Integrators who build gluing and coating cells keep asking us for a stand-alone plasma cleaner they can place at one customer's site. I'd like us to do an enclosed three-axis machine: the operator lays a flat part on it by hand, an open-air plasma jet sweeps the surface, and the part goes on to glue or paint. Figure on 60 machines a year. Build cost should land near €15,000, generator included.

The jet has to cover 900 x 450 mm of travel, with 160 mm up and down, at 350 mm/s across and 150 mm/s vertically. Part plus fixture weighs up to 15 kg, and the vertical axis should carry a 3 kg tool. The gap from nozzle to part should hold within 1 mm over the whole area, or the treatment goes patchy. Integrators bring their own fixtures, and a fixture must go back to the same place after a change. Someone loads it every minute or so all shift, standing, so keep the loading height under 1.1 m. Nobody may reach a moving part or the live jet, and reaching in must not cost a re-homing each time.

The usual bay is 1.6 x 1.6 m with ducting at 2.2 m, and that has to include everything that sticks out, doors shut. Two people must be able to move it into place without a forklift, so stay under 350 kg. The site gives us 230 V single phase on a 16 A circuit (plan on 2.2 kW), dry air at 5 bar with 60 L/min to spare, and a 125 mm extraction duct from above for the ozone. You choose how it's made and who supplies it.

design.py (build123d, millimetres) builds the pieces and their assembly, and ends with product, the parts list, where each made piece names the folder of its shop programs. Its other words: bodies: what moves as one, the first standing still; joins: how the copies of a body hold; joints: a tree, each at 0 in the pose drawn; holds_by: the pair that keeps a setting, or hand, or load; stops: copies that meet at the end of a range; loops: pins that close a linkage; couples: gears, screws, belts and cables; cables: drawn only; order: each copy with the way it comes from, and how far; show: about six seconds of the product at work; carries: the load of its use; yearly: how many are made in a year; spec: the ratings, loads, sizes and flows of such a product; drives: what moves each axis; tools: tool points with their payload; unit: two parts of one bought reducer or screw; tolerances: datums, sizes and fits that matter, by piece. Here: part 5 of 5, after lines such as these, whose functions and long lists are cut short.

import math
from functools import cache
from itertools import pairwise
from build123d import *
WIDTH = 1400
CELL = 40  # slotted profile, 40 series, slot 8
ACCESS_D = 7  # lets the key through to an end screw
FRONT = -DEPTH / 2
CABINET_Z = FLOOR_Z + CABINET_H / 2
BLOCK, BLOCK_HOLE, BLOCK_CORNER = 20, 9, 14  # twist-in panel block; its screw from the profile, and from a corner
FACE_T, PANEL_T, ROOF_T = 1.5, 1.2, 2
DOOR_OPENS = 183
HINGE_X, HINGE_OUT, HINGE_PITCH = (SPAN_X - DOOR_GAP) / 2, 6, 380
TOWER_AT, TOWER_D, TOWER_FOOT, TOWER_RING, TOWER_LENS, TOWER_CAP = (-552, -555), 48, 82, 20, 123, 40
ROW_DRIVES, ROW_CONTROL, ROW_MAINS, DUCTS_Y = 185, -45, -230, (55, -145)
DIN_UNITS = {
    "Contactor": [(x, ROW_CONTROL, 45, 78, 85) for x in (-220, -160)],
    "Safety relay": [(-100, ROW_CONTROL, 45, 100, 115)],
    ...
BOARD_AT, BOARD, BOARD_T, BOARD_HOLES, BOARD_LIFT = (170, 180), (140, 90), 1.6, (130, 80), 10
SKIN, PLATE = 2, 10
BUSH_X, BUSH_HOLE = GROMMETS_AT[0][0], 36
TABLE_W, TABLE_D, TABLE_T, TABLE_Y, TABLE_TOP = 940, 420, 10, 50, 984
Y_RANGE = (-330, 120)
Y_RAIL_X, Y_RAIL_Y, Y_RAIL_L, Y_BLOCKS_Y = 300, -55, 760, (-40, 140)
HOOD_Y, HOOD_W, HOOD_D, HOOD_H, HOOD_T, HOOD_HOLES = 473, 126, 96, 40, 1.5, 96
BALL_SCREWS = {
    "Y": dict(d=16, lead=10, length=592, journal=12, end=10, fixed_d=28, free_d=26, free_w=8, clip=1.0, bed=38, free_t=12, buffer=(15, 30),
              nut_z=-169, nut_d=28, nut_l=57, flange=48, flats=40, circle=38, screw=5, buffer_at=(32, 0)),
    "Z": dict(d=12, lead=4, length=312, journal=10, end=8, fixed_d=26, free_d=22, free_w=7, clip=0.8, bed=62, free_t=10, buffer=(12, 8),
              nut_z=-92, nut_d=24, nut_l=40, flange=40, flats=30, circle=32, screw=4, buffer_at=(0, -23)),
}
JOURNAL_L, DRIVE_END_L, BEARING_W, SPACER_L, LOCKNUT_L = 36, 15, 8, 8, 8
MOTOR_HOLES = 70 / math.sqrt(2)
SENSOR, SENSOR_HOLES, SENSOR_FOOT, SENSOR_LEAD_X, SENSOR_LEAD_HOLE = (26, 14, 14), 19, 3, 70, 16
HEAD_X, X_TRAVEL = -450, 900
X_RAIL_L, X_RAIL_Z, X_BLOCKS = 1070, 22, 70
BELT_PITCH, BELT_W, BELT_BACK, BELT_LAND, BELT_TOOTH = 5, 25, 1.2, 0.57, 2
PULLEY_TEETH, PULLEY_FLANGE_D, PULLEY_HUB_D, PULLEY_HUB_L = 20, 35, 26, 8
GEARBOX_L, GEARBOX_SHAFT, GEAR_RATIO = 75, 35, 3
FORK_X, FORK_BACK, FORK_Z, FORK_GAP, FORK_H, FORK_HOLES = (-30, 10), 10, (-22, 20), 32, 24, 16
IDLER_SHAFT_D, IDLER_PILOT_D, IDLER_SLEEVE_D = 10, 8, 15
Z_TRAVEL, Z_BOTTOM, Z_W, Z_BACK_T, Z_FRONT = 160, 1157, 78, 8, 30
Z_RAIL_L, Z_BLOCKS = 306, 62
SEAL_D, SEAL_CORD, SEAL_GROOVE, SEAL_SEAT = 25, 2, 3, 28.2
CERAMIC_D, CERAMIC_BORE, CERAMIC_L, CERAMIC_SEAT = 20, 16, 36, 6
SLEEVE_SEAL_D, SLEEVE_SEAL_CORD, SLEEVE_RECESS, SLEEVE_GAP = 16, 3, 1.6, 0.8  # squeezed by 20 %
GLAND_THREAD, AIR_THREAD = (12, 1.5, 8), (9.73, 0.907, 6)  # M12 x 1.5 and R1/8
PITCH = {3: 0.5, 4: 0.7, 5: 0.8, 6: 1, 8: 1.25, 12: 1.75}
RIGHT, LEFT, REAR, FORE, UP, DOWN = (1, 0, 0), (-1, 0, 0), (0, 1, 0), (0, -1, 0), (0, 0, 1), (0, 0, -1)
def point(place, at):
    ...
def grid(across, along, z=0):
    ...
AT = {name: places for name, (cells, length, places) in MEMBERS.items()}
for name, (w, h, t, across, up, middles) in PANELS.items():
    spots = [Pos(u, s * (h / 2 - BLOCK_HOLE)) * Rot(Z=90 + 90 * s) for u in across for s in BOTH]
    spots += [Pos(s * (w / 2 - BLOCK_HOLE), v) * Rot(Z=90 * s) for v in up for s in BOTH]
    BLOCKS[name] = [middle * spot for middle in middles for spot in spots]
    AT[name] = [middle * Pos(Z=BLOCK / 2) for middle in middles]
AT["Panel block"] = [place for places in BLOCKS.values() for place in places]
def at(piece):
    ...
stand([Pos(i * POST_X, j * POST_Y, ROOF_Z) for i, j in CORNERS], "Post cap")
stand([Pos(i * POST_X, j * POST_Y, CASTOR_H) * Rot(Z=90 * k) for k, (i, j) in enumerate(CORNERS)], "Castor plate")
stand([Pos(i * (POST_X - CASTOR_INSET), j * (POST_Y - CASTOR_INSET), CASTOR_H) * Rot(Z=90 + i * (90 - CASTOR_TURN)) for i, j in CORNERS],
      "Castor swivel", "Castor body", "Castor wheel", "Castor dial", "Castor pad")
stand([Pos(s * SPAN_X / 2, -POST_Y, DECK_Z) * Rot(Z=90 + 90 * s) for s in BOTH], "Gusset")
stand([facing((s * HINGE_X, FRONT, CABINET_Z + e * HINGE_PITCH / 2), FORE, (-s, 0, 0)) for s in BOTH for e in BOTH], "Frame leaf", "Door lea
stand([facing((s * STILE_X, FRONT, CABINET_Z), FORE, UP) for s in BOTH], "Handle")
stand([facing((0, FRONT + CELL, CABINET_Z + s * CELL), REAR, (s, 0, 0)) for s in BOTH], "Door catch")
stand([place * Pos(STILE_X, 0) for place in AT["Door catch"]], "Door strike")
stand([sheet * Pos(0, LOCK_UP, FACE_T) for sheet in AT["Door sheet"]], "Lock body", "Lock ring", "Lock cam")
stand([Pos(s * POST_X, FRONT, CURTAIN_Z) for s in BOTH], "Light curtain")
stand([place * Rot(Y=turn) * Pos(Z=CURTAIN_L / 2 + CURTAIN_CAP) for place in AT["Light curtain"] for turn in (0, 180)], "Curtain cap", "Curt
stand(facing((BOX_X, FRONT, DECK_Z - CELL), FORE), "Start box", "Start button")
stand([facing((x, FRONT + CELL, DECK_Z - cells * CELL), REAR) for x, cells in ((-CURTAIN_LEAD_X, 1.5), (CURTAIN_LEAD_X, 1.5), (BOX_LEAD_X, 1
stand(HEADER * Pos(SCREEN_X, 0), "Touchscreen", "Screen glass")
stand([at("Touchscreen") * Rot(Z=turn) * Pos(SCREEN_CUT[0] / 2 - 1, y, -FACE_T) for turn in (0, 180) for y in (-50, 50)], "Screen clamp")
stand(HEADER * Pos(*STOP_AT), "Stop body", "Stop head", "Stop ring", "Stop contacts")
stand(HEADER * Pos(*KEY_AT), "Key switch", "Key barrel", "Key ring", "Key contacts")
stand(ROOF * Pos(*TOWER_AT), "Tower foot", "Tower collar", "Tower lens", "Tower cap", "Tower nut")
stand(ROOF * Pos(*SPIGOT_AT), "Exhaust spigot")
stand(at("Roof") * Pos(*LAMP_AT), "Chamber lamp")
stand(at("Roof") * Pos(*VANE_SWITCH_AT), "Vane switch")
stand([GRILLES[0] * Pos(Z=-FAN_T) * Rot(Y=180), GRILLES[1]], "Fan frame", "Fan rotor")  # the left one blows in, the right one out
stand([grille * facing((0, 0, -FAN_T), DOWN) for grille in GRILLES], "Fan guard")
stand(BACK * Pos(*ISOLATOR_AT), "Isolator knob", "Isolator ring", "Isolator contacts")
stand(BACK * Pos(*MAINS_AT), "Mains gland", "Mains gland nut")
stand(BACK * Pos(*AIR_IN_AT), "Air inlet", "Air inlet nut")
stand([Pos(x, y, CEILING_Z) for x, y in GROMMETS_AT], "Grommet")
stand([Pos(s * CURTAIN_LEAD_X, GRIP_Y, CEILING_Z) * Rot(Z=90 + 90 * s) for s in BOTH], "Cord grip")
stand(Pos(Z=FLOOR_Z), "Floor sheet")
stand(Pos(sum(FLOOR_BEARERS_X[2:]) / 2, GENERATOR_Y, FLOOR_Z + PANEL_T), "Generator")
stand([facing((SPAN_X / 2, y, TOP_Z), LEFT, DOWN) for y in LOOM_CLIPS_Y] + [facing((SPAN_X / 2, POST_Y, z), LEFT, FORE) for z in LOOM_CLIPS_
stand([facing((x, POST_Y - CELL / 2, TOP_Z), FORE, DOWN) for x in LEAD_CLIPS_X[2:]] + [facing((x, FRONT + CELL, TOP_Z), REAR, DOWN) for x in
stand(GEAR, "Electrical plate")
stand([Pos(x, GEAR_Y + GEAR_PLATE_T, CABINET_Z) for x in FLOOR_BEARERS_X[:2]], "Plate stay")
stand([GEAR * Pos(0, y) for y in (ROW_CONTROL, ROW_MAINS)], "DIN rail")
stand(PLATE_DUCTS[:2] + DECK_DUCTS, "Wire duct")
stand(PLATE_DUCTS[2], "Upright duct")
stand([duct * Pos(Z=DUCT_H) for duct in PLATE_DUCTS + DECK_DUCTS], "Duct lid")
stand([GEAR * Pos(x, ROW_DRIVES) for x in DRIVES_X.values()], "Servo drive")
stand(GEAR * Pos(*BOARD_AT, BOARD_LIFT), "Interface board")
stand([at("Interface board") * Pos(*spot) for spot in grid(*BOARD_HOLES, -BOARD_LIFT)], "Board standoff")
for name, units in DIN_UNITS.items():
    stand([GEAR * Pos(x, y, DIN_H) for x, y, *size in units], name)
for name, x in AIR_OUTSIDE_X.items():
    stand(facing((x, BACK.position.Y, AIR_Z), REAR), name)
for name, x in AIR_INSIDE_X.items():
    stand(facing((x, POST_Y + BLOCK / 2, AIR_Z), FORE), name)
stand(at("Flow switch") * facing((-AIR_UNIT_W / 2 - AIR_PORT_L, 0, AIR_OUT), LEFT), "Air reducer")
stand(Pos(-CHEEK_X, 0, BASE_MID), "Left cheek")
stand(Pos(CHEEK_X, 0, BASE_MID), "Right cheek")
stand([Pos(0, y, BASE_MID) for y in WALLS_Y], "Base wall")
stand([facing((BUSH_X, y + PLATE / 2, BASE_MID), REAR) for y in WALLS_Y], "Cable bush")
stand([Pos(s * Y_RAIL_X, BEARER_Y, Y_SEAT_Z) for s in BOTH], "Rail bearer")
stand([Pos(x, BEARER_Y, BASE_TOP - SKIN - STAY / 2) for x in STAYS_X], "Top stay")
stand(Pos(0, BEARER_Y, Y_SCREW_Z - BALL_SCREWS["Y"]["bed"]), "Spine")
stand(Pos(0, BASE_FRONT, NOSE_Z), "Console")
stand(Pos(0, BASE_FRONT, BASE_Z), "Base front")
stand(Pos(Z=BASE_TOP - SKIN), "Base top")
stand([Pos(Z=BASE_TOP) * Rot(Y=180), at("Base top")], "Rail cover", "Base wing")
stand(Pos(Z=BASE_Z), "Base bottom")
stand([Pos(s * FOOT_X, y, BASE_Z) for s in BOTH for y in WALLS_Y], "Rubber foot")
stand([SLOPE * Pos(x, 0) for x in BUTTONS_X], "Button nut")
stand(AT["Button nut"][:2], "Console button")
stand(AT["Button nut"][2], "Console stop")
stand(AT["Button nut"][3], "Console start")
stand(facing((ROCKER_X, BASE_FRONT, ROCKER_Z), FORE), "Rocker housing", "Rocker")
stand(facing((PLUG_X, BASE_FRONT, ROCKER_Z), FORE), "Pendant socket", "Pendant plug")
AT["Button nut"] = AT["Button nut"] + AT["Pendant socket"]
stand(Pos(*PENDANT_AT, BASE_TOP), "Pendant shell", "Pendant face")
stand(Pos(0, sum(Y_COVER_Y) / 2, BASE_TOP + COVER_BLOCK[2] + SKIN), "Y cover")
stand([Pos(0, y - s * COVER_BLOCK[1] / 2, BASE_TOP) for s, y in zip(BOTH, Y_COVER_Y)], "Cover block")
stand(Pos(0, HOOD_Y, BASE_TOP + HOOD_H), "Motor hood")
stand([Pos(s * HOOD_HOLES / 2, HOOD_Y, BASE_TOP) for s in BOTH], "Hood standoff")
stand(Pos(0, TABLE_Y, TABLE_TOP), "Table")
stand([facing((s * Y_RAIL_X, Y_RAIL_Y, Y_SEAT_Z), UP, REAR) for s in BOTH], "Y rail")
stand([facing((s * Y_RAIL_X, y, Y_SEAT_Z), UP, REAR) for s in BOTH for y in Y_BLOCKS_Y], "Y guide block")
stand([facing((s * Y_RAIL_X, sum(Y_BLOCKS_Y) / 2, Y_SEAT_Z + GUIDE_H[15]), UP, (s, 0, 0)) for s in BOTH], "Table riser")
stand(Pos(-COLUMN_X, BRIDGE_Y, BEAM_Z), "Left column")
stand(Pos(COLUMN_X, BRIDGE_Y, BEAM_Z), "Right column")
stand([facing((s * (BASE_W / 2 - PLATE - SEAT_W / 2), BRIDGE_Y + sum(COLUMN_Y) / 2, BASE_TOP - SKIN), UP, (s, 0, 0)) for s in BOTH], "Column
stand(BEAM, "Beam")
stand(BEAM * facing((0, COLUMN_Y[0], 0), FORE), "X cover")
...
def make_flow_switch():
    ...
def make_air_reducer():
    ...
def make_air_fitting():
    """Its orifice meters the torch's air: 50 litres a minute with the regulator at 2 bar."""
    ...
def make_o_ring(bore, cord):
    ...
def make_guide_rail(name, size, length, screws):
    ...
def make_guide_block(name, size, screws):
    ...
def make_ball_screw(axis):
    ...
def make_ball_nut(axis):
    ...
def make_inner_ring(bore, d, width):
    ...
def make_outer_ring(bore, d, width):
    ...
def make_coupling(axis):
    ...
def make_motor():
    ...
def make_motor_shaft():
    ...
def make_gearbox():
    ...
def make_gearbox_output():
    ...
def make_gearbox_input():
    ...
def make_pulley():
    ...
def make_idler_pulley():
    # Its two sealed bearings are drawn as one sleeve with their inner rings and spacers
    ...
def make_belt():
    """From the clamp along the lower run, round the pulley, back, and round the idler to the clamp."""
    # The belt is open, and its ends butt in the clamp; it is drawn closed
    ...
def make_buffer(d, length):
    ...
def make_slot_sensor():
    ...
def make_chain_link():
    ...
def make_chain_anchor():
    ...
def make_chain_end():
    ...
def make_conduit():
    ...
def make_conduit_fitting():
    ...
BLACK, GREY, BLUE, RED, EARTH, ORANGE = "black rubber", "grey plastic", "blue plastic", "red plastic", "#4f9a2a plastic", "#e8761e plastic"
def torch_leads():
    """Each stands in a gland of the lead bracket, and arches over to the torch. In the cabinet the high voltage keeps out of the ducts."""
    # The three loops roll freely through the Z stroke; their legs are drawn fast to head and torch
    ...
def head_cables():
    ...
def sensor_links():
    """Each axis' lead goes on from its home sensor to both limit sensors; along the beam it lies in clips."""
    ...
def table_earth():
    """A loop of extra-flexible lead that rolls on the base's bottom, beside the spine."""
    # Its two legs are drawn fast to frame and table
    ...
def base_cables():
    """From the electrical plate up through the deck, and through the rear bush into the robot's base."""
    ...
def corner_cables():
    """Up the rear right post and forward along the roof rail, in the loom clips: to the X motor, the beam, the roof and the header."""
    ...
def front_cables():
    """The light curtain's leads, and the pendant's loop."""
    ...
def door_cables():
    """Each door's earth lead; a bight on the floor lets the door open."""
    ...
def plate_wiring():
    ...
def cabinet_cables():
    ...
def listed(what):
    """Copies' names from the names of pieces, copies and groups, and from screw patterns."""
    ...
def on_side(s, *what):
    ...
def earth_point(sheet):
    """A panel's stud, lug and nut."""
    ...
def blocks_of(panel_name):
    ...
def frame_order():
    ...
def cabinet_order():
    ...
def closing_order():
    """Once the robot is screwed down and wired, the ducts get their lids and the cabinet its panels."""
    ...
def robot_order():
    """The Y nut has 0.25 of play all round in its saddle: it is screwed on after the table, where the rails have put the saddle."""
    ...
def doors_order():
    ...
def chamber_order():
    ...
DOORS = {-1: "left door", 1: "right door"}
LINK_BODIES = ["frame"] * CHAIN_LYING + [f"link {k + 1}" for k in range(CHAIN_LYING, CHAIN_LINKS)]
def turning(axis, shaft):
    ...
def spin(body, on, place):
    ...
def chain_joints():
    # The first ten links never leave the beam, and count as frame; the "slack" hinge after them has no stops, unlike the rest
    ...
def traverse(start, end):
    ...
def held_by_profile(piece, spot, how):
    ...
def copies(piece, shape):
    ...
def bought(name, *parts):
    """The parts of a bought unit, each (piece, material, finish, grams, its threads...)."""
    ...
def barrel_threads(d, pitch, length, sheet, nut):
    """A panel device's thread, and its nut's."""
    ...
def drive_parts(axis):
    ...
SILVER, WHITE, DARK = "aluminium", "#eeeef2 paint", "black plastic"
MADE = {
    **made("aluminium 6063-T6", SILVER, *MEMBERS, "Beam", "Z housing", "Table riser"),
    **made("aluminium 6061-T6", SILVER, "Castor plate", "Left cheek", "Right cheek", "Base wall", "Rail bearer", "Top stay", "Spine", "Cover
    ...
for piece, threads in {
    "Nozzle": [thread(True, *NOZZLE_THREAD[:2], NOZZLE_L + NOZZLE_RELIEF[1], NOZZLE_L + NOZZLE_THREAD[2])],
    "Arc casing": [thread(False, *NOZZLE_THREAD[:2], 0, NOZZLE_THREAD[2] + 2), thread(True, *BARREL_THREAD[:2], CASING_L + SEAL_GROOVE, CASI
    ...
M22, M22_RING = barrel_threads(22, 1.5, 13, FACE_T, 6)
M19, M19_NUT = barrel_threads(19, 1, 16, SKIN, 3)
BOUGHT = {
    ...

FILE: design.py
    **bought("nylon cable bush, hole 7, 40 long", ("Lead bush", "PA6", DARK, 1)),
    **bought("flanged duct spigot 125", ("Exhaust spigot", "aluminium", SILVER, 190, *SPIGOT_SCREWS.threads())),
    **bought("rubber mount 36 x 28, stud and tapped insert M6, 55 kg", ("Rubber foot", "rubber", "dark grey plastic", 40, thread(True, 6, 1, 0, 15), *FOOT_SCREWS.threads())),
    **bought("long-leg P-clip for a cable loom of 28, rubber-lined, M5", ("Loom clip", "mild steel", BLACK, 21)),
    **bought("long-leg P-clip for a cable of 5, rubber-lined, M5", ("Lead clip", "mild steel", BLACK, 5)),
    **bought("P-clip for a cable of 3, nylon, M4", ("Sensor clip", "PA6", DARK, 0.5)),
    **bought("safety light curtain, type 4, 570 high, resolution 14 mm, 12 ms, 24 V 3 W", ("Light curtain", "aluminium", "#d6a000 paint", 750), ("Curtain cap", "PA6", DARK, 15, *CURTAIN_SCREWS.threads())),
    **bought("push button station, 1 NO, 24 V", ("Start box", "ABS", "#b8b9ba plastic", 110), ("Start button", "PA6", "#0c6b4c plastic", 10)),
    **bought("touchscreen panel 10 inch, 24 V 8 W", ("Touchscreen", "ABS", "#26272b plastic", 850), ("Screen glass", "glass", "#1c2a2e plastic", 150)),
    **bought("panel fixing clip with jack screw", ("Screen clamp", "PA6", DARK, 3)),
    **bought("emergency stop button 22 mm, 44 mm head on a yellow disc, twist release, 2 NC", ("Stop body", "PA6", "#e8b400 plastic", 18, M22), ("Stop head", "PA6", "#a3121a plastic", 14),
             ("Stop ring", "PA6", GREY, 4, M22_RING), ("Stop contacts", "PA6", GREY, 28)),
    **bought("reset key switch 22 mm with key, spring return, 1 NO, 24 V", ("Key switch", "PA6", DARK, 25, M22), ("Key barrel", "brass", "chrome", 10),
             ("Key ring", "PA6", GREY, 4, M22_RING), ("Key contacts", "PA6", GREY, 20)),
    **bought("signal tower lamp 50, three colours, 24 V 4 W", ("Tower foot", "ABS", "#d5d7d8 plastic", 120, M22), ("Tower collar", "ABS", "#ffcc14 plastic", 20),
             ("Tower lens", "PC", "#c98a52 plastic", 45), ("Tower cap", "ABS", "#ffc400 plastic", 25), ("Tower nut", "PA6", GREY, 4, barrel_threads(22, 1.5, 13, ROOF_T, 6)[1])),
    **bought("LED machine lamp 600, 24 V 12 W", ("Chamber lamp", "aluminium", "white plastic", 520, *LAMP_SCREWS.threads())),
    **bought("air vane switch for a duct of 125, adjustable, 1 NO, 24 V, open without draught", ("Vane switch", "PBT-GF30", DARK, 95, *VANE_SCREWS.threads())),
    **bought("cabinet fan 120 x 120 x 25 with M4 inserts, 24 V 4 W", ("Fan frame", "PBT-GF30", DARK, 102, *FAN_SCREWS.threads()), ("Fan rotor", "PBT-GF30", "dark grey plastic", 70)),
    **bought("finger guard grille 120, moulded", ("Fan guard", "PA6", DARK, 25)),
    **bought("rotary cam switch, main isolator, 2-pole, 20 A 230 V", ("Isolator knob", "PA6", RED, 45, M22), ("Isolator contacts", "PA6", GREY, 90),
             ("Isolator ring", "PA6", GREY, 4, barrel_threads(22, 1.5, 13, PANEL_T, 6)[1])),
    **bought("dome-head cable gland M20 x 1.5 with locknut, nylon", *[(piece, "PA6", DARK, 6, t) for piece, t in zip(("Mains gland", "Mains gland nut"), barrel_threads(20, 1.5, 10, PANEL_T, 5))]),
    **bought("push-in pneumatic fitting, bulkhead M16, 8 mm tube, 10 bar", *[(piece, "brass", "nickel", grams, t) for piece, grams, t in zip(("Air inlet", "Air inlet nut"), (45, 4), barrel_threads(16, 1, 10, PANEL_T, 5))]),
    **bought("plasma generator with transformer, 230 V 1000 W, 25 kHz, closed case, shrouded sockets, enable loop",
             ("Generator", "mild steel", "#c9cacb paint", 10000,
              *[thread(False, 4, PITCH[4], lug.position, point(lug, (0, 0, -EARTH_SCREWS["generator"].deep))) for lug in seen_from("Generator", [SCREWED_LUGS["generator"]])])),
    **bought("top-hat rail 35 x 7.5, EN 60715", ("DIN rail", "mild steel", "zinc steel", 185)),
    **bought("slotted wiring duct 40 x 60", ("Wire duct", "PVC", GREY, 120)),
    **bought("slotted wiring duct 40 x 60, with fingers broken out", ("Upright duct", "PVC", GREY, 112)),
    **bought("snap-on lid for wiring duct 40", ("Duct lid", "PVC", GREY, 58)),
    **bought("AC servo drive 230 V 400 W, 2.8 A, 8.5 A peak, separate control supply, two-channel STO, dynamic braking, IP20", ("Servo drive", "ABS", "dark grey plastic", 900)),
    **bought("contactor 18 A, coil 24 V 2.4 W, IP20, with rail clip", ("Contactor", "PA6", GREY, 350)),
    **bought("safety relay, two channels, 24 V 3 W, with rail clip", ("Safety relay", "PA6", "yellow plastic", 280)),
    **bought("safety relay for a light curtain, two channels, 4 NO, 10 ms, 24 V 3 W, with rail clip", ("Curtain relay", "PA6", "yellow plastic", 280)),
    **bought("power supply 24 V 120 W, 5 A, IP20, with rail clip", ("Power supply", "aluminium", SILVER, 600)),
    **bought("PLC, 24 inputs, 16 outputs, 3 pulse axes, 24 V 10 W, with rail clip", ("PLC", "ABS", "dark grey plastic", 750)),
    **bought("circuit breaker, 2-pole, C16, IP20, with rail clip", ("Breaker", "PA6", "white plastic", 220)),
    **bought("circuit breaker, 2-pole, C4, IP20, with rail clip", ("Control breaker", "PA6", "white plastic", 220)),
    **bought("mains filter 230 V 16 A, IP20, with rail clip", ("Mains filter", "mild steel", "zinc steel", 400)),
    **bought("terminal strip, 20 ways, with rail clip", ("Terminal row", "PA6", GREY, 180)),
    **bought("earth terminal strip, 21 ways, with rail clip", ("Earth terminal", "PA6", EARTH, 240)),
    **bought("ring terminal M4, 2.5 mm2", ("Earth lug", "copper", "tin", 1)),
    **bought("ring terminal M6, 2.5 mm2", ("Frame earth lug", "copper", "tin", 1.5)),
    **bought("board standoff M3 x 10, male-female, brass", ("Board standoff", "brass", "brass", 2, thread(True, 3, 0.5, 0, -6), thread(False, 3, 0.5, BOARD_LIFT, BOARD_LIFT - 6))),
    **bought("male-female hexagon standoff M4 x 40 + 6, 7 across flats, brass", ("Hood standoff", "brass", "brass", 13, thread(True, 4, 0.7, 0, -6), thread(False, 4, 0.7, HOOD_H, HOOD_H - 8))),
    **bought("air filter regulator with shut-off, 8 mm push-in, 10 bar", ("Filter regulator", "aluminium", SILVER, 350, *AIR_SCREWS.threads())),
    **bought("air mist separator, 8 mm push-in, 10 bar", ("Mist separator", "aluminium", SILVER, 220, *AIR_SCREWS.threads())),
    **bought("modular air solenoid valve 3/2, 8 mm push-in, 24 V 2 W, closed at rest", ("Air valve", "aluminium", SILVER, 182, *AIR_SCREWS.threads())),
    **bought("air pressure switch 0 to 6 bar, 24 V", ("Pressure switch", "aluminium", SILVER, 120, *AIR_SCREWS.threads())),
    **bought("air flow switch 2 to 100 L/min, set to 35, 8 mm push-in, 24 V", ("Flow switch", "aluminium", SILVER, 130, *AIR_SCREWS.threads())),
    **bought("push-in pneumatic fitting, plug-in reducer, 8 mm stem, 6 mm tube, 10 bar", ("Air reducer", "PBT-GF30", DARK, 2.5)),
    **bought("push-in pneumatic fitting R1/8, 6 mm tube, straight, with orifice 1.5, 10 bar", ("Air fitting", "brass", "nickel", 14, thread(True, *AIR_THREAD[:2], 0, -AIR_THREAD[2]))),
    **bought("metal push button 19 mm, momentary, 24 V 2 A", ("Console button", "stainless steel 304", "stainless steel", 25, M19)),
    **bought("metal push button 19 mm, momentary, green, 24 V 2 A", ("Console start", "stainless steel 304", "#7cc4b0 plastic", 25, M19)),
    **bought("emergency stop button 19 mm, 28 mm head, twist release, 2 NC", ("Console stop", "PA6", "#e0344a plastic", 30, M19)),
    **bought("panel nut M19x1", ("Button nut", "brass", "nickel", 4, M19_NUT)),
    **bought("lit rocker switch 27 x 24, 2-pole, 6 A, 24 V", ("Rocker housing", "PA6", DARK, 8), ("Rocker", "PC", RED, 3)),
    **bought("circular connector 19 mm, 8 pins, keyed", ("Pendant socket", "zinc", "nickel", 20, M19)),
    **bought("moulded plug of the pendant's lead, 8 pins, keyed", ("Pendant plug", "PVC", ORANGE, 25)),
    **bought("teach pendant 24 V 1 W", ("Pendant shell", "ABS", ORANGE, 220), ("Pendant face", "ABS", "#3c3e48 plastic", 90)),
    **bought("profile rail and carriage 15, standard, 760 long, 11.4 kN", ("Y rail", "bearing steel", "ground steel", 1100), ("Y guide block", "bearing steel", "ground steel", 180, *Y_BLOCK_SCREWS.threads())),
    **bought("profile rail and carriage 20, low, 1070 long, 10.3 kN", ("X rail", "bearing steel", "ground steel", 2220), ("X guide block", "bearing steel", "ground steel", 240, *X_BLOCK_SCREWS.threads())),
    **bought("profile rail and carriage 15, standard, 306 long, 11.4 kN", ("Z rail", "bearing steel", "ground steel", 444), ("Z guide block", "bearing steel", "ground steel", 180, *Z_BLOCK_SCREWS.threads())),
    **drive_parts("Y"), **drive_parts("Z"),
    **bought("AC servo motor 60 flange, 230 V 400 W, 1.27 N m, 3000 rpm, 17 bit encoder", ("Servo motor", "aluminium", "black paint", 1000), ("Servo shaft", "steel C45", "steel", 300)),
    **bought("AC servo motor 60 flange, 230 V 200 W, 0.64 N m, 3000 rpm, 17 bit encoder, spring brake 24 V", ("Brake motor", "aluminium", "black paint", 1070), ("Brake motor shaft", "steel C45", "steel", 300)),
    **bought("planetary gearbox 60, ratio 3, 18 N m, clamp hub", ("Gearbox", "aluminium", SILVER, 600, *[thread(False, 5, 0.8, (x, y, z), (x, y, z - 10)) for x, y, z in grid(MOTOR_HOLES, MOTOR_HOLES, GEARBOX_L)]),
             ("Gearbox output", "steel C45", "steel", 250), ("Gearbox input", "steel C45", "steel", 120)),
    **bought("timing pulley HTD 5M, 20 teeth, 25 mm belt, bore 14, keyway", ("Pulley", "aluminium", SILVER, 50, *PULLEY_SCREW.threads())),
    **bought("flanged idler pulley HTD 5M, 20 teeth, 25 mm belt, on two sealed ball bearings, bore 10, 5.4 kN",
             ("Idler pulley", "aluminium", SILVER, 45), ("Idler sleeve", "bearing steel", "steel", 24)),
    "Belt": {"bought": "timing belt round-tooth 5 mm, 25 wide, open, 2130 long", "material": "rubber", "finish": BLACK, "grams": 200, "flexible": True},
    **bought("urethane rubber buffer 12 x 8, 90 Shore A, stud M4", ("Buffer", "rubber", "#d8c070 plastic", 3, thread(True, 4, 0.7, 0, -8))),
    **bought("urethane rubber buffer 15 x 30, 90 Shore A, stud M4", ("Long buffer", "rubber", "#d8c070 plastic", 7, thread(True, 4, 0.7, 0, -8))),
    **bought("slotted photo sensor, 5 mm gap, NPN, on while clear, 24 V", ("Slot sensor", "PBT-GF30", DARK, 4)),
    **bought("cable drag chain 22 x 38, pitch 36, with dividers and strain relief combs", ("Chain link", "PA6-GF30", "#33323a plastic", 17),
             ("Chain anchor", "PA6-GF30", "#33323a plastic", 16), ("Chain end", "PA6-GF30", "#33323a plastic", 15)),
    **bought("flexible cable conduit hose 28, polyamide", ("Conduit", "PA6", DARK, 110)),
    **bought("conduit gland M32 with clip, for hose 28", *[(piece, "PA6", DARK, 14, t) for piece, t in zip(("Conduit fitting", "Conduit nut"), barrel_threads(32, 1.5, 10, 0, 6))]),
    **bought("alumina ceramic tube 20 x 16 x 36, ends ground", ("Ceramic tube", "ceramic", "white plastic", 16)),
}

if __name__ == "__main__":
    Y, Z = BALL_SCREWS.values()
    assembly = Compound(children=[
        *copies("Front post", make_front_post()),  # Front post
        *copies("Rear post", make_rear_post()),  # Rear post
        *copies("Floor rail", make_floor_rail()),  # Floor rail
        *copies("Deck rail", make_deck_rail()),  # Deck rail
        *copies("Header rail", make_header_rail()),  # Header rail
        *copies("Rear roof rail", make_rear_roof_rail()),  # Rear roof rail
        *copies("Side rail", make_side_rail()),  # Side rail
        *copies("Deck bearer", make_deck_bearer()),  # Deck bearer
        *copies("Side deck rail", make_side_deck_rail()),  # Side deck rail
        *copies("Side roof rail", make_side_roof_rail()),  # Side roof rail
        *copies("Door post", make_door_post()),  # Door post
        *copies("Wall post", make_wall_post()),  # Wall post
        *copies("Door stile", make_door_stile()),  # Door stile
        *copies("Door rail", make_door_rail()),  # Door rail
        *copies("Header face", make_header_face()),  # Header face
        *copies("Door sheet", make_door_sheet()),  # Door sheet
        *copies("Side wall", make_side_wall()),  # Side wall
        *copies("Rear wall", make_rear_wall()),  # Rear wall
        *copies("Cabinet side", make_cabinet_side()),  # Cabinet side
        *copies("Cabinet back", make_cabinet_back()),  # Cabinet back
        *copies("Roof", make_roof()),  # Roof
        *copies("Deck sheet", make_deck_sheet()),  # Deck sheet
        *copies("Panel block", make_panel_block()),  # Panel block
        *copies("Post cap", make_post_cap()),  # Post cap
        *copies("Castor plate", make_castor_plate()),  # Castor plate
        *copies("Castor swivel", make_castor_swivel()),  # Castor swivel
        *copies("Castor body", make_castor_body()),  # Castor body
        *copies("Castor wheel", make_castor_wheel()),  # Castor wheel
        *copies("Castor dial", make_castor_dial()),  # Castor dial
        *copies("Castor pad", make_castor_pad()),  # Castor pad
        *copies("Gusset", make_gusset()),  # Gusset
        *copies("Frame leaf", make_frame_leaf()),  # Frame leaf
        *copies("Door leaf", make_door_leaf()),  # Door leaf
        *copies("Handle", make_handle()),  # Handle
        *copies("Door catch", make_door_catch()),  # Door catch
        *copies("Door strike", make_door_strike()),  # Door strike
        *copies("Lock body", make_lock_body()),  # Lock body
        *copies("Lock ring", make_nut(22, 27, -FACE_T - 6, -FACE_T)),  # Lock ring
        *copies("Lock cam", make_lock_cam()),  # Lock cam
        *copies("Light curtain", make_light_curtain()),  # Light curtain
        *copies("Curtain cap", make_curtain_cap()),  # Curtain cap
        *copies("Curtain bracket", make_curtain_bracket()),  # Curtain bracket
        *copies("Start box", make_start_box()),  # Start box
        *copies("Start button", make_start_button()),  # Start button
        *copies("Lead bush", make_bush(5, ACCESS_D + 0.09, CELL)),  # Lead bush
        *copies("Touchscreen", make_touchscreen()),  # Touchscreen
        *copies("Screen glass", make_screen_glass()),  # Screen glass
        *copies("Screen clamp", make_screen_clamp()),  # Screen clamp
        *copies("Stop body", make_stop_body()),  # Stop body
        *copies("Stop head", make_stop_head()),  # Stop head
        *copies("Stop ring", make_nut(22, 27, -FACE_T - 6, -FACE_T)),  # Stop ring
        *copies("Stop contacts", make_contacts(20, 38)),  # Stop contacts
        *copies("Key switch", make_key_switch()),  # Key switch
        *copies("Key barrel", make_key_barrel()),  # Key barrel
        *copies("Key ring", make_nut(22, 27, -FACE_T - 6, -FACE_T)),  # Key ring
        *copies("Key contacts", make_contacts(20, 38)),  # Key contacts
        *copies("Tower foot", make_tower_foot()),  # Tower foot
        *copies("Tower collar", make_ring(TOWER_D - 6, TOWER_D, TOWER_FOOT, TOWER_FOOT + TOWER_RING)),  # Tower collar
        *copies("Tower lens", make_tower_lens()),  # Tower lens
        *copies("Tower cap", make_tower_cap()),  # Tower cap
        *copies("Tower nut", make_nut(22, 27, -ROOF_T - 6, -ROOF_T)),  # Tower nut
        *copies("Exhaust spigot", make_exhaust_spigot()),  # Exhaust spigot
        *copies("Chamber lamp", make_chamber_lamp()),  # Chamber lamp
        *copies("Vane switch", make_vane_switch()),  # Vane switch
        *copies("Fan frame", make_fan_frame()),  # Fan frame
        *copies("Fan rotor", make_fan_rotor()),  # Fan rotor
        *copies("Fan guard", make_fan_guard()),  # Fan guard
        *copies("Isolator knob", make_isolator_knob()),  # Isolator knob
        *copies("Isolator ring", make_nut(22, 27, -PANEL_T - 6, -PANEL_T)),  # Isolator ring
        *copies("Isolator contacts", make_contacts(46, 52)),  # Isolator contacts
        *copies("Mains gland", make_gland(20, 24, 10, 10.2)),  # Mains gland
        *copies("Mains gland nut", make_nut(20, 24, -PANEL_T - 5, -PANEL_T)),  # Mains gland nut
        *copies("Air inlet", make_gland(16, 19, 10, 8)),  # Air inlet
        *copies("Air inlet nut", make_nut(16, 19, -PANEL_T - 5, -PANEL_T)),  # Air inlet nut
        *copies("Grommet", make_grommet()),  # Grommet
        *copies("Cord grip", make_cord_grip()),  # Cord grip
        *copies("Loom clip", make_clip("Loom clip")),  # Loom clip
        *copies("Lead clip", make_clip("Lead clip")),  # Lead clip
        *copies("Floor sheet", make_floor_sheet()),  # Floor sheet
        *copies("Generator", make_generator()),  # Generator
        *copies("Electrical plate", make_electrical_plate()),  # Electrical plate
        *copies("Plate stay", make_plate_stay()),  # Plate stay
        *copies("DIN rail", make_din_rail()),  # DIN rail
        *copies("Wire duct", make_wire_duct()),  # Wire duct
        *copies("Upright duct", make_upright_duct()),  # Upright duct
        *copies("Duct lid", make_duct_lid()),  # Duct lid
        *copies("Servo drive", make_servo_drive()),  # Servo drive
        *copies("Interface board", make_interface_board()),  # Interface board
        *copies("Board standoff", make_standoff(3, 5.5, BOARD_LIFT)),  # Board standoff
        *copies("Contactor", make_din_unit("Contactor")),  # Contactor
        *copies("Safety relay", make_din_unit("Safety relay")),  # Safety relay
        *copies("Curtain relay", make_din_unit("Curtain relay")),  # Curtain relay
        *copies("Power supply", make_din_unit("Power supply")),  # Power supply
        *copies("PLC", make_din_unit("PLC")),  # PLC
        *copies("Breaker", make_din_unit("Breaker")),  # Breaker
        *copies("Control breaker", make_din_unit("Control breaker")),  # Control breaker
        *copies("Mains filter", make_din_unit("Mains filter")),  # Mains filter
        *copies("Terminal row", make_din_unit("Terminal row")),  # Terminal row
        *copies("Earth terminal", make_din_unit("Earth terminal")),  # Earth terminal
        *copies("Filter regulator", air_unit("Filter regulator", (32, 45), (36, 80))),  # Filter regulator
        *copies("Mist separator", air_unit("Mist separator", (30, 4), (36, 80))),  # Mist separator
        *copies("Air valve", air_unit("Air valve", (28, 40), (14, 12))),  # Air valve
        *copies("Pressure switch", air_unit("Pressure switch", (28, 32), (14, 4))),  # Pressure switch
        *copies("Flow switch", make_flow_switch()),  # Flow switch
        *copies("Air reducer", make_air_reducer()),  # Air reducer
        *copies("Left cheek", make_left_cheek()),  # Left cheek
        *copies("Right cheek", make_right_cheek()),  # Right cheek
        *copies("Base wall", make_base_wall()),  # Base wall
        *copies("Cable bush", make_bush(BUSH_HOLE - 3, BUSH_HOLE, PLATE)),  # Cable bush
        *copies("Rail bearer", make_rail_bearer()),  # Rail bearer
        *copies("Top stay", make_top_stay()),  # Top stay
        *copies("Spine", make_spine()),  # Spine
        *copies("Console", make_console()),  # Console
        *copies("Base front", make_base_front()),  # Base front
        *copies("Base top", make_base_top()),  # Base top
        *copies("Rail cover", make_rail_cover()),  # Rail cover
        *copies("Base wing", make_base_wing()),  # Base wing
        *copies("Base bottom", make_base_bottom()),  # Base bottom
        *copies("Rubber foot", make_rubber_foot()),  # Rubber foot
        *copies("Button nut", make_nut(19, 22, -SKIN - 3, -SKIN)),  # Button nut
        *copies("Console button", make_console_button()),  # Console button
        *copies("Console stop", make_console_stop()),  # Console stop
        *copies("Console start", make_console_button()),  # Console start
        *copies("Rocker housing", make_rocker_housing()),  # Rocker housing
        *copies("Rocker", make_rocker()),  # Rocker
        *copies("Pendant socket", make_pendant_socket()),  # Pendant socket
        *copies("Pendant plug", make_pendant_plug()),  # Pendant plug
        *copies("Gland", make_gland(12, 15, 8, 6.6)),  # Gland
        *copies("Pendant shell", make_pendant_shell()),  # Pendant shell
        *copies("Pendant face", make_pendant_face()),  # Pendant face
        *copies("Y cover", make_y_cover()),  # Y cover
        *copies("Cover block", make_cover_block()),  # Cover block
        *copies("Motor hood", make_motor_hood()),  # Motor hood
        *copies("Hood standoff", make_standoff(4, 7, HOOD_H)),  # Hood standoff
        *copies("Table", make_table()),  # Table
        *copies("Y rail", make_guide_rail("Y rail", 15, Y_RAIL_L, Y_RAIL_SCREWS)),  # Y rail
        *copies("Y guide block", make_guide_block("Y guide block", 15, Y_BLOCK_SCREWS)),  # Y guide block
        *copies("Table riser", make_table_riser()),  # Table riser
        *copies("Left column", make_left_column()),  # Left column
        *copies("Right column", make_right_column()),  # Right column
        *copies("Column seat", make_column_seat()),  # Column seat
        *copies("Beam", make_beam()),  # Beam
        *copies("X cover", make_x_cover()),  # X cover
        *copies("X rail", make_guide_rail("X rail", 20, X_RAIL_L, X_RAIL_SCREWS)),  # X rail
        *copies("X guide block", make_guide_block("X guide block", 20, X_BLOCK_SCREWS)),  # X guide block
        *copies("X carriage", make_x_carriage()),  # X carriage
        *copies("Gearbox", make_gearbox()),  # Gearbox
        *copies("Gearbox output", make_gearbox_output()),  # Gearbox output
        *copies("Gearbox input", make_gearbox_input()),  # Gearbox input
        *copies("Pulley", make_pulley()),  # Pulley
        *copies("Belt", make_belt()),  # Belt
        *copies("Belt clamp", make_belt_clamp()),  # Belt clamp
        *copies("Clamp plate", make_clamp_plate()),  # Clamp plate
        *copies("Idler fork", make_idler_fork()),  # Idler fork
        *copies("Idler shaft", make_idler_shaft()),  # Idler shaft
        *copies("Idler pulley", make_idler_pulley()),  # Idler pulley
        *copies("Idler sleeve", make_ring(IDLER_SHAFT_D + 0.01, IDLER_SLEEVE_D, 0.05 - FORK_GAP / 2, FORK_GAP / 2 - 0.05)),  # Idler sleeve
        *copies("Conduit bracket", make_conduit_bracket()),  # Conduit bracket
        *copies("Conduit fitting", make_conduit_fitting()),  # Conduit fitting
        *copies("Conduit nut", make_nut(32, 36, -6, 0)),  # Conduit nut
        *copies("Conduit", make_conduit()),  # Conduit
        *copies("Y ball screw", make_ball_screw("Y")),  # Y ball screw
        *copies("Y bearing block", make_y_bearing_block()),  # Y bearing block
        *copies("Y ball nut", make_ball_nut("Y")),  # Y ball nut
        *copies("Y saddle", make_y_saddle()),  # Y saddle
        *copies("Y thrust inner ring", make_inner_ring(Y["journal"], Y["fixed_d"], BEARING_W)),  # Y thrust inner ring
        *copies("Y thrust outer ring", make_outer_ring(Y["journal"], Y["fixed_d"], BEARING_W)),  # Y thrust outer ring
        *copies("Y spacer", make_y_spacer()),  # Y spacer
        *copies("Y locknut", make_locknut(Y["journal"], 19)),  # Y locknut
        *copies("Y coupling", make_coupling("Y")),  # Y coupling
        *copies("Y end block", make_y_end_block()),  # Y end block
        *copies("Y end inner ring", make_inner_ring(Y["end"], Y["free_d"], Y["free_w"])),  # Y end inner ring
        *copies("Y end outer ring", make_outer_ring(Y["end"], Y["free_d"], Y["free_w"])),  # Y end outer ring
        *copies("Y circlip", make_circlip("Y")),  # Y circlip
        *copies("Z ball screw", make_ball_screw("Z")),  # Z ball screw
        *copies("Z bearing block", make_z_bearing_block()),  # Z bearing block
        *copies("Z ball nut", make_ball_nut("Z")),  # Z ball nut
        *copies("Z saddle", make_z_saddle()),  # Z saddle
        *copies("Z thrust inner ring", make_inner_ring(Z["journal"], Z["fixed_d"], BEARING_W)),  # Z thrust inner ring
        *copies("Z thrust outer ring", make_outer_ring(Z["journal"], Z["fixed_d"], BEARING_W)),  # Z thrust outer ring
        *copies("Z spacer", make_z_spacer()),  # Z spacer
        *copies("Z locknut", make_locknut(Z["journal"], 16)),  # Z locknut
        *copies("Z coupling", make_coupling("Z")),  # Z coupling
        *copies("Z end block", make_z_end_block()),  # Z end block
        *copies("Z end inner ring", make_inner_ring(Z["end"], Z["free_d"], Z["free_w"])),  # Z end inner ring
        *copies("Z end outer ring", make_outer_ring(Z["end"], Z["free_d"], Z["free_w"])),  # Z end outer ring
        *copies("Z circlip", make_circlip("Z")),  # Z circlip
        *copies("Bearing cap", make_bearing_cap()),  # Bearing cap
        *copies("Motor mount", make_motor_mount()),  # Motor mount
        *copies("Servo motor", make_motor()),  # Servo motor
        *copies("Servo shaft", make_motor_shaft()),  # Servo shaft
        *copies("Brake motor", make_motor()),  # Brake motor
        *copies("Brake motor shaft", make_motor_shaft()),  # Brake motor shaft
        *copies("Dowel", make_dowel()),  # Dowel
        *copies("Long buffer", make_buffer(*Y["buffer"])),  # Long buffer
        *copies("Buffer", make_buffer(*Z["buffer"])),  # Buffer
        *copies("Z housing", make_z_housing()),  # Z housing
        *copies("Z cover", make_z_cover()),  # Z cover
        *copies("Lead bracket", make_lead_bracket()),  # Lead bracket
        *copies("Z rail", make_guide_rail("Z rail", 15, Z_RAIL_L, Z_RAIL_SCREWS)),  # Z rail
        *copies("Z guide block", make_guide_block("Z guide block", 15, Z_BLOCK_SCREWS)),  # Z guide block
        *copies("Z slide", make_z_slide()),  # Z slide
        *copies("Torch plate", make_torch_plate()),  # Torch plate
        *copies("Torch clamp", make_torch_clamp()),  # Torch clamp
        *copies("Torch clamp cap", make_torch_clamp_cap()),  # Torch clamp cap
        *copies("Nozzle", make_nozzle()),  # Nozzle
        *copies("Arc casing", make_arc_casing()),  # Arc casing
        *copies("Torch barrel", make_torch_barrel()),  # Torch barrel
        *copies("Ceramic tube", make_ring(CERAMIC_BORE, CERAMIC_D, -CERAMIC_L, 0)),  # Ceramic tube
        *copies("Swirl ring", make_swirl_ring()),  # Swirl ring
        *copies("Electrode", make_electrode()),  # Electrode
        *copies("Insulating sleeve", make_insulating_sleeve()),  # Insulating sleeve
        *copies("Lead ferrule", make_lead_ferrule()),  # Lead ferrule
        *copies("Sleeve O-ring", make_o_ring(SLEEVE_SEAL_D, SLEEVE_SEAL_CORD)),  # Sleeve O-ring
        *copies("Torch cap", make_torch_cap()),  # Torch cap
        *copies("O-ring", make_o_ring(SEAL_D, SEAL_CORD)),  # O-ring
        *copies("Air fitting", make_air_fitting()),  # Air fitting
        *copies("Torch gland", make_gland(12, 15, 8, 6.6)),  # Torch gland
        *copies("Flag", make_flag()),  # Flag
        *copies("Slot sensor", make_slot_sensor()),  # Slot sensor
        *copies("Sensor bush", make_bush(SENSOR_LEAD_HOLE - 2, SENSOR_LEAD_HOLE, Z_BACK_T)),  # Sensor bush
        *copies("Sensor clip", make_clip("Sensor clip")),  # Sensor clip
        *copies("Earth stud", make_earth_stud()),  # Earth stud
        *copies("Earth nut", make_earth_nut()),  # Earth nut
        *copies("Earth lug", make_earth_lug(4)),  # Earth lug
        *copies("Frame earth lug", make_earth_lug(6)),  # Frame earth lug
        *copies("Chain link", make_chain_link()),  # Chain link
        *copies("Chain anchor", make_chain_anchor()),  # Chain anchor
        *copies("Chain end", make_chain_end()),  # Chain end
        *copies("Chain arm", make_chain_arm()),  # Chain arm
        *copies("Clinch nut", make_clinch_nut(4)),  # Clinch nut
        *copies("Small clinch nut", make_clinch_nut(3)),  # Small clinch nut
        *copies("Button screw M3x12", make_screw("Button", 3, 12)),  # Button screw M3x12
        *copies("Button screw M3x6", make_screw("Button", 3, 6)),  # Button screw M3x6
        *copies("Button screw M3x8", make_screw("Button", 3, 8)),  # Button screw M3x8
        *copies("Button screw M4x10", make_screw("Button", 4, 10)),  # Button screw M4x10
        *copies("Button screw M4x16", make_screw("Button", 4, 16)),  # Button screw M4x16
        *copies("Button screw M4x20", make_screw("Button", 4, 20)),  # Button screw M4x20
        *copies("Button screw M4x6", make_screw("Button", 4, 6)),  # Button screw M4x6
        *copies("Button screw M4x8", make_screw("Button", 4, 8)),  # Button screw M4x8
        *copies("Button screw M5x10", make_screw("Button", 5, 10)),  # Button screw M5x10
        *copies("Button screw M5x12", make_screw("Button", 5, 12)),  # Button screw M5x12
        *copies("Button screw M5x16", make_screw("Button", 5, 16)),  # Button screw M5x16
        *copies("Button screw M5x20", make_screw("Button", 5, 20)),  # Button screw M5x20
        *copies("Button screw M6x12", make_screw("Button", 6, 12)),  # Button screw M6x12
        *copies("Button screw M6x20", make_screw("Button", 6, 20)),  # Button screw M6x20
        *copies("Button screw M8x20", make_screw("Button", 8, 20)),  # Button screw M8x20
        *copies("Cap screw M3x10", make_screw("Cap", 3, 10)),  # Cap screw M3x10
        *copies("Cap screw M4x12", make_screw("Cap", 4, 12)),  # Cap screw M4x12
        *copies("Cap screw M4x16", make_screw("Cap", 4, 16)),  # Cap screw M4x16
        *copies("Cap screw M4x20", make_screw("Cap", 4, 20)),  # Cap screw M4x20
        *copies("Cap screw M4x25", make_screw("Cap", 4, 25)),  # Cap screw M4x25
        *copies("Cap screw M4x8", make_screw("Cap", 4, 8)),  # Cap screw M4x8
        *copies("Cap screw M5x10", make_screw("Cap", 5, 10)),  # Cap screw M5x10
        *copies("Cap screw M5x16", make_screw("Cap", 5, 16)),  # Cap screw M5x16
        *copies("Cap screw M5x20", make_screw("Cap", 5, 20)),  # Cap screw M5x20
        *copies("Cap screw M5x25", make_screw("Cap", 5, 25)),  # Cap screw M5x25
        *copies("Cap screw M5x30", make_screw("Cap", 5, 30)),  # Cap screw M5x30
        *copies("Cap screw M5x35", make_screw("Cap", 5, 35)),  # Cap screw M5x35
        *copies("Cap screw M5x40", make_screw("Cap", 5, 40)),  # Cap screw M5x40
        *copies("Cap screw M6x16", make_screw("Cap", 6, 16)),  # Cap screw M6x16
        *copies("Cap screw M6x25", make_screw("Cap", 6, 25)),  # Cap screw M6x25
        *copies("Cap screw M6x35", make_screw("Cap", 6, 35)),  # Cap screw M6x35
        *copies("Cap screw M6x40", make_screw("Cap", 6, 40)),  # Cap screw M6x40
        *copies("Cap screw M8x55", make_screw("Cap", 8, 55)),  # Cap screw M8x55
        *copies("Countersunk screw M4x16", make_screw("Countersunk", 4, 16)),  # Countersunk screw M4x16
        *copies("Countersunk screw M5x12", make_screw("Countersunk", 5, 12)),  # Countersunk screw M5x12
        *copies("Countersunk screw M5x16", make_screw("Countersunk", 5, 16)),  # Countersunk screw M5x16
        *copies("Countersunk screw M6x20", make_screw("Countersunk", 6, 20)),  # Countersunk screw M6x20
        *copies("Countersunk screw M8x25", make_screw("Countersunk", 8, 25)),  # Countersunk screw M8x25
        *copies("Hammer nut M5", make_hammer_nut(5)),  # Hammer nut M5
        *copies("Hammer nut M6", make_hammer_nut(6)),  # Hammer nut M6
        *copies("Set screw M4x6", make_screw("Set", 4, 6)),  # Set screw M4x6
    ])

product = {
    "name": "Enclosed three-axis gantry robot for atmospheric plasma cleaning",
    "yearly": 60,
    "pieces": {**MADE, **BOUGHT},

    "bodies": {
        "frame": [],
        "table": listed(["Table", "Table riser", "Y guide block", "Y saddle", "Y ball nut", "Flag-2", LUGS["table"],
                         Y_BLOCK_SCREWS, RISER_SCREWS, TABLE_SCREWS, NUT_SCREWS["Y"], FLAG_SCREWS["Y"], EARTH_SCREWS["table"]]),
        "y screw": turning("Y", "Servo shaft-1"),
        "head": listed(["X guide block", "X carriage", "Belt clamp", "Clamp plate", "Flag-1", "Chain arm", "Chain end", "Z housing", "Z cover", "Z rail",
                        "Z bearing block", "Z end block", "Z thrust outer ring", "Z end outer ring", "Motor mount-2", "Brake motor", "Sensor bush-2", names("Buffer")[:2], names("Slot sensor")[6:],
                        "Bearing cap-2", "Lead bracket", names("Gland")[1:], DOWELS["X carriage-1"], CAP_SCREWS["Z"], SHELF_SCREWS,
                        X_BLOCK_SCREWS, CLAMP_SCREWS, BELT_SCREWS, FLAG_SCREWS["X"], ARM_SCREWS, CHAIN_END_SCREWS, Z_HOUSING_SCREWS, Z_TOP_SCREWS, Z_END_SCREWS,
                        Z_RAIL_SCREWS, Z_COVER_SCREWS, MOUNT_SCREWS["Z"], MOTOR_SCREWS["Z"], SENSOR_SCREWS["Z"]]),
        "x pulley": names("Pulley", "Gearbox output") + PULLEY_SCREW.names,
        "x rotor": ["Servo shaft-2", "Gearbox input-1"],
        "x idler": names("Idler pulley"),
        "torch": listed(["Z guide block", "Z slide", "Z saddle", "Z ball nut", "Flag-3", "Torch plate", "Torch clamp", "Torch clamp cap", "Torch barrel", "Arc casing", "Nozzle",
                         "Ceramic tube", "Swirl ring", "Electrode", "Insulating sleeve", "Torch cap", "O-ring", "Sleeve O-ring", "Lead ferrule", "Air fitting", "Torch gland", LUGS["torch"],
                         Z_BLOCK_SCREWS, Z_SADDLE_SCREWS, NUT_SCREWS["Z"], FLAG_SCREWS["Z"], TORCH_PLATE_SCREWS, TORCH_CLAMP_SCREWS, PINCH_SCREWS, EARTH_SCREWS["torch"]]),
        "z screw": turning("Z", "Brake motor shaft-1"),
        **{door: on_side(s, "Door stile", "Door rail", "Door sheet", "Door leaf", "Handle", "Door strike", "Lock body", "Lock ring", "Lock cam", LOCK_SCREWS, blocks_of("Door sheet"), END_SCREWS["Door rail"],
                         PANEL_SCREWS["Door sheet"], DOOR_LEAF_SCREWS, HANDLE_SCREWS, STRIKE_SCREWS, earth_point(*on_side(s, "Door sheet"))) for s, door in DOORS.items()},
        **{body: [link] for body, link in zip(LINK_BODIES, names("Chain link")) if body != "frame"},
    },
    "joins": [
        *held_by_profile("Panel block", (0, -BLOCK, 0), "clamp"),  # its hammer wedges behind the slot's lips in a quarter turn
        # Caps and bushes hold by moulded ribs, and are drawn plain
        *held_by_profile("Post cap", (0, 0, -5), "press"),
        *held_by_profile("Lead bush", (0, 0, -5), "press"),
        *[[bush, wall, "press"] for bush, wall in zip(names("Cable bush", "Sensor bush"), names("Base wall", "Beam", "Z housing"))],
        *[[lid, duct, "snap"] for lid, duct in zip(names("Duct lid"), names("Wire duct")[:2] + names("Upright duct") + names("Wire duct")[2:])],
        *[[copy, "DIN rail-1" if units[0][1] == ROW_CONTROL else "DIN rail-2", "clamp"] for name, units in DIN_UNITS.items() for copy in names(name)],
        *[[nut, sheet, "press"] for sheet, clinched in (("Base top-1", TOP_NUTS), ("Electrical plate-1", PLATE_NUTS), ("Deck sheet-1", DECK_NUTS)) for nut in clinched],
        *[[stud, f"{sheet}-{k}", "press"] for stud, (sheet, k, spot) in zip(names("Earth stud"), STUDS)],
        # Dowels (m6 in H7) and inner rings (on k5) are transition fits, kept in by the piece above and by the circlip
        *[[pin, owner, "press"] for owner, pins in DOWELS.items() for pin in pins],
        *[[ring, f"{axis} ball screw-1", "press"] for axis in "YZ" for ring in names(f"{axis} end inner ring")],
        *[[f"{axis} coupling-1", shaft, "clamp"] for axis, motor in (("Y", "Servo shaft-1"), ("Z", "Brake motor shaft-1")) for shaft in (f"{axis} ball screw-1", motor)],
        *[["Conduit-1", fitting, "clamp"] for fitting in names("Conduit fitting")],  # a clip catches in its corrugation, which isn't drawn
        *[[clip, "Touchscreen-1", "clamp"] for clip in names("Screen clamp")],  # each hooks into the case, and its jack screw presses on the header
        ["Air reducer-1", "Flow switch-1", "press"],  # it is pushed in by hand; the port's collet and seal, which aren't drawn, grip its stem
        ["Gearbox input-1", "Servo shaft-2", "clamp"],
        ["Screen glass-1", "Touchscreen-1", "glue"],  # bonded by the screen's maker
        ["Torch clamp cap-1", "Torch barrel-1", "clamp"],
        ["Rocker housing-1", "Base front-1", "snap"],
        ["Pendant plug-1", "Pendant socket-1", "press"],  # it is plugged in by hand and latches
        ["Pendant shell-1", "Base wing-1", "rests"],
    ],
    "joints": [
        {"name": "y", "type": "slide", "on": "frame", "moves": "table", "at": list(at("Y saddle").position), "axis": REAR, "range": Y_RANGE},
        {"name": "x", "type": "slide", "on": "frame", "moves": "head", "at": list(at("X guide block").position), "axis": RIGHT, "range": [0, X_TRAVEL]},
        {"name": "z", "type": "slide", "on": "head", "moves": "torch", "at": list(at("Z guide block").position), "axis": UP, "range": [-Z_TRAVEL, 0]},
        spin("y screw", "frame", Y_DRIVE), spin("z screw", "head", Z_DRIVE),
        spin("x pulley", "frame", at("Gearbox")), spin("x rotor", "frame", AT["Servo motor"][1]), spin("x idler", "frame", IDLER * Rot(X=180)),
        *[{"name": door, "type": "hinge", "on": "frame", "moves": door, "at": [s * HINGE_X, FRONT - HINGE_OUT, CABINET_Z], "axis": [0, 0, s], "range": [0, DOOR_OPENS],
           "holds_by": [f"Door strike-{k}", f"Door catch-{k}"]} for k, (s, door) in enumerate(DOORS.items(), 1)],
        *chain_joints(),
    ],
    "loops": [{"between": [LINK_BODIES[-1], "head"], "at": PINS[-1], "axis": REAR}],
    "stops": [{"joint": door, "at": 0, "between": [f"Door strike-{k}", f"Door catch-{k}"]} for k, door in enumerate(DOORS.values(), 1)],
    "couples": [
        *[{"follows": f"{axis.lower()} screw", "drive": axis.lower(), "ratio": -360 / size["lead"], "between": [f"{axis} ball screw-1", f"{axis} ball nut-1"], "unit": True}
          for axis, size in BALL_SCREWS.items()],
        {"follows": "x pulley", "drive": "x", "ratio": -360 / (PULLEY_TEETH * BELT_PITCH), "between": ["Pulley-1", "Belt clamp-1"], "belt": "Belt-1"},
        {"follows": "x idler", "drive": "x pulley", "ratio": 1, "between": ["Idler pulley-1", "Pulley-1"], "belt": "Belt-1"},
        {"follows": "x rotor", "drive": "x pulley", "ratio": GEAR_RATIO, "between": ["Gearbox input-1", "Gearbox output-1"], "unit": True},
    ],
    # Thrust = motor torque x 2 pi x 0.9 / travel for a motor turn: 33.3 mm on X, 10 on Y, 4 on Z. Peaks are three times that.
    "drives": [
        {"joint": "x", "by": ["Servo motor-2", "Servo shaft-2"], "rated": 215, "peak": 645, "speed": 350},
        {"joint": "y", "by": ["Servo motor-1", "Servo shaft-1"], "rated": 715, "peak": 2145, "speed": 350},
        {"joint": "z", "by": ["Brake motor-1", "Brake motor shaft-1"], "rated": 900, "peak": 2700, "speed": 150, "brake": True},
    ],
    "tools": [{"on": "Nozzle-1", "at": list(TIP.position), "payload_kg": 3}, {"on": "Table-1", "at": [0, TABLE_Y, TABLE_TOP], "payload_kg": 15}],
    # Pieces that share two dowels are aligned and screwed up, and the holes drilled and reamed through both; they then stay a marked set
    "tolerances": {"together": [["Base wall", "Spine"], ["Base wall", "Rail bearer"], ["Left cheek", "Column seat"], ["Right cheek", "Column seat"],
                                ["Left column", "Beam"], ["Right column", "Beam"], ["Z housing", "X carriage"]]},
    "carries": [{"on": ["Table-1"], "newtons": 150}],
    # 230 V, 13 A at most: mains cord, isolator, breaker C16, filter, then two contactors in series, to the three servo drives (2.8 A, 8.5 A peak) and the generator (4.5 A).
    # Control breaker C4, ahead of the contactors: the drives' control supplies, so that no stop loses a position, and the power supply.
    # 24 V, 5 A (2.8 A drawn): from the power supply to the terminal row.
    # X, Y and Z motor and encoder: each its own drive, by a 7 mm and a 6 mm cable: X by the corner, Y by the base's bush, Z by conduit and chain.
    # Nine sensors: one lead an axis to the interface board, and on to the PLC; the six limits also to the drives' overtravel inputs.
    # Light curtain: curtain relay. Its four contacts open both STO channels of the drives, the generator's enable loop and the Z brake's feed; the mains stay on.
    # The enable loop also runs through the vane switch at the exhaust spigot, by way of the terminal row.
    # The curtain relay closes again when the beams are clear, and work goes on after a start button. The PLC holds the console's start until the hand is out;
    # the pendant is worked from outside, with its lead lying under the lowest beam.
    # Both stop buttons: safety relay, which drops the curtain relay and both contactors until the key resets it.
    # Z brake (0.3 A, in two cores of the Z motor's cable): fed through both relays, and switched on the board by the Z drive's brake output.
    # Screen, pendant, buttons, rocker, tower, air valve, pressure and flow switch: PLC, which lights the torch only while air flows. Fans and lamp: terminal row.
    # Torch: screened high voltage lead from the generator to the electrode; back by nozzle, casing, barrel, cap, gland and the lead's screen.
    # Earth: the mains cord's third core to the earth terminal, and from there a lead to each drive, the filter, the power supply and each fixed lug;
    # from each drive to its motor in the motor's cable, and from the spine to the table. The robot's joint faces are masked in anodising, and carry it on.
    "cables": (torch_leads() + head_cables() + sensor_links() + table_earth() + base_cables() + corner_cables() + front_cables() + door_cables()
               + plate_wiring() + cabinet_cables()),
    "order": frame_order() + cabinet_order() + robot_order() + closing_order() + doors_order() + chamber_order(),
    "show": [
        {"move": {"z": 5 - Z_TRAVEL}, "seconds": 1.1}, {"move": {"y": Y_RANGE[0]}, "seconds": 1.3}, *traverse(0, 460),
        {"move": {"y": 0}, "seconds": 1.3}, {"move": {"z": 0}, "seconds": 1.1}, *traverse(460, 0),
    ],
    "spec": {
        "size": [WIDTH, None, None],
        "grams": 272000,
        "volts": 230, "watts": 2200,
        "flows": [{"of": "air", "bar": 2, "in": list(point(at("Air fitting"), (0, 0, 10))), "out": list(point(TIP, (0, 0, 2))), "bore": 1.4}],
    },
}
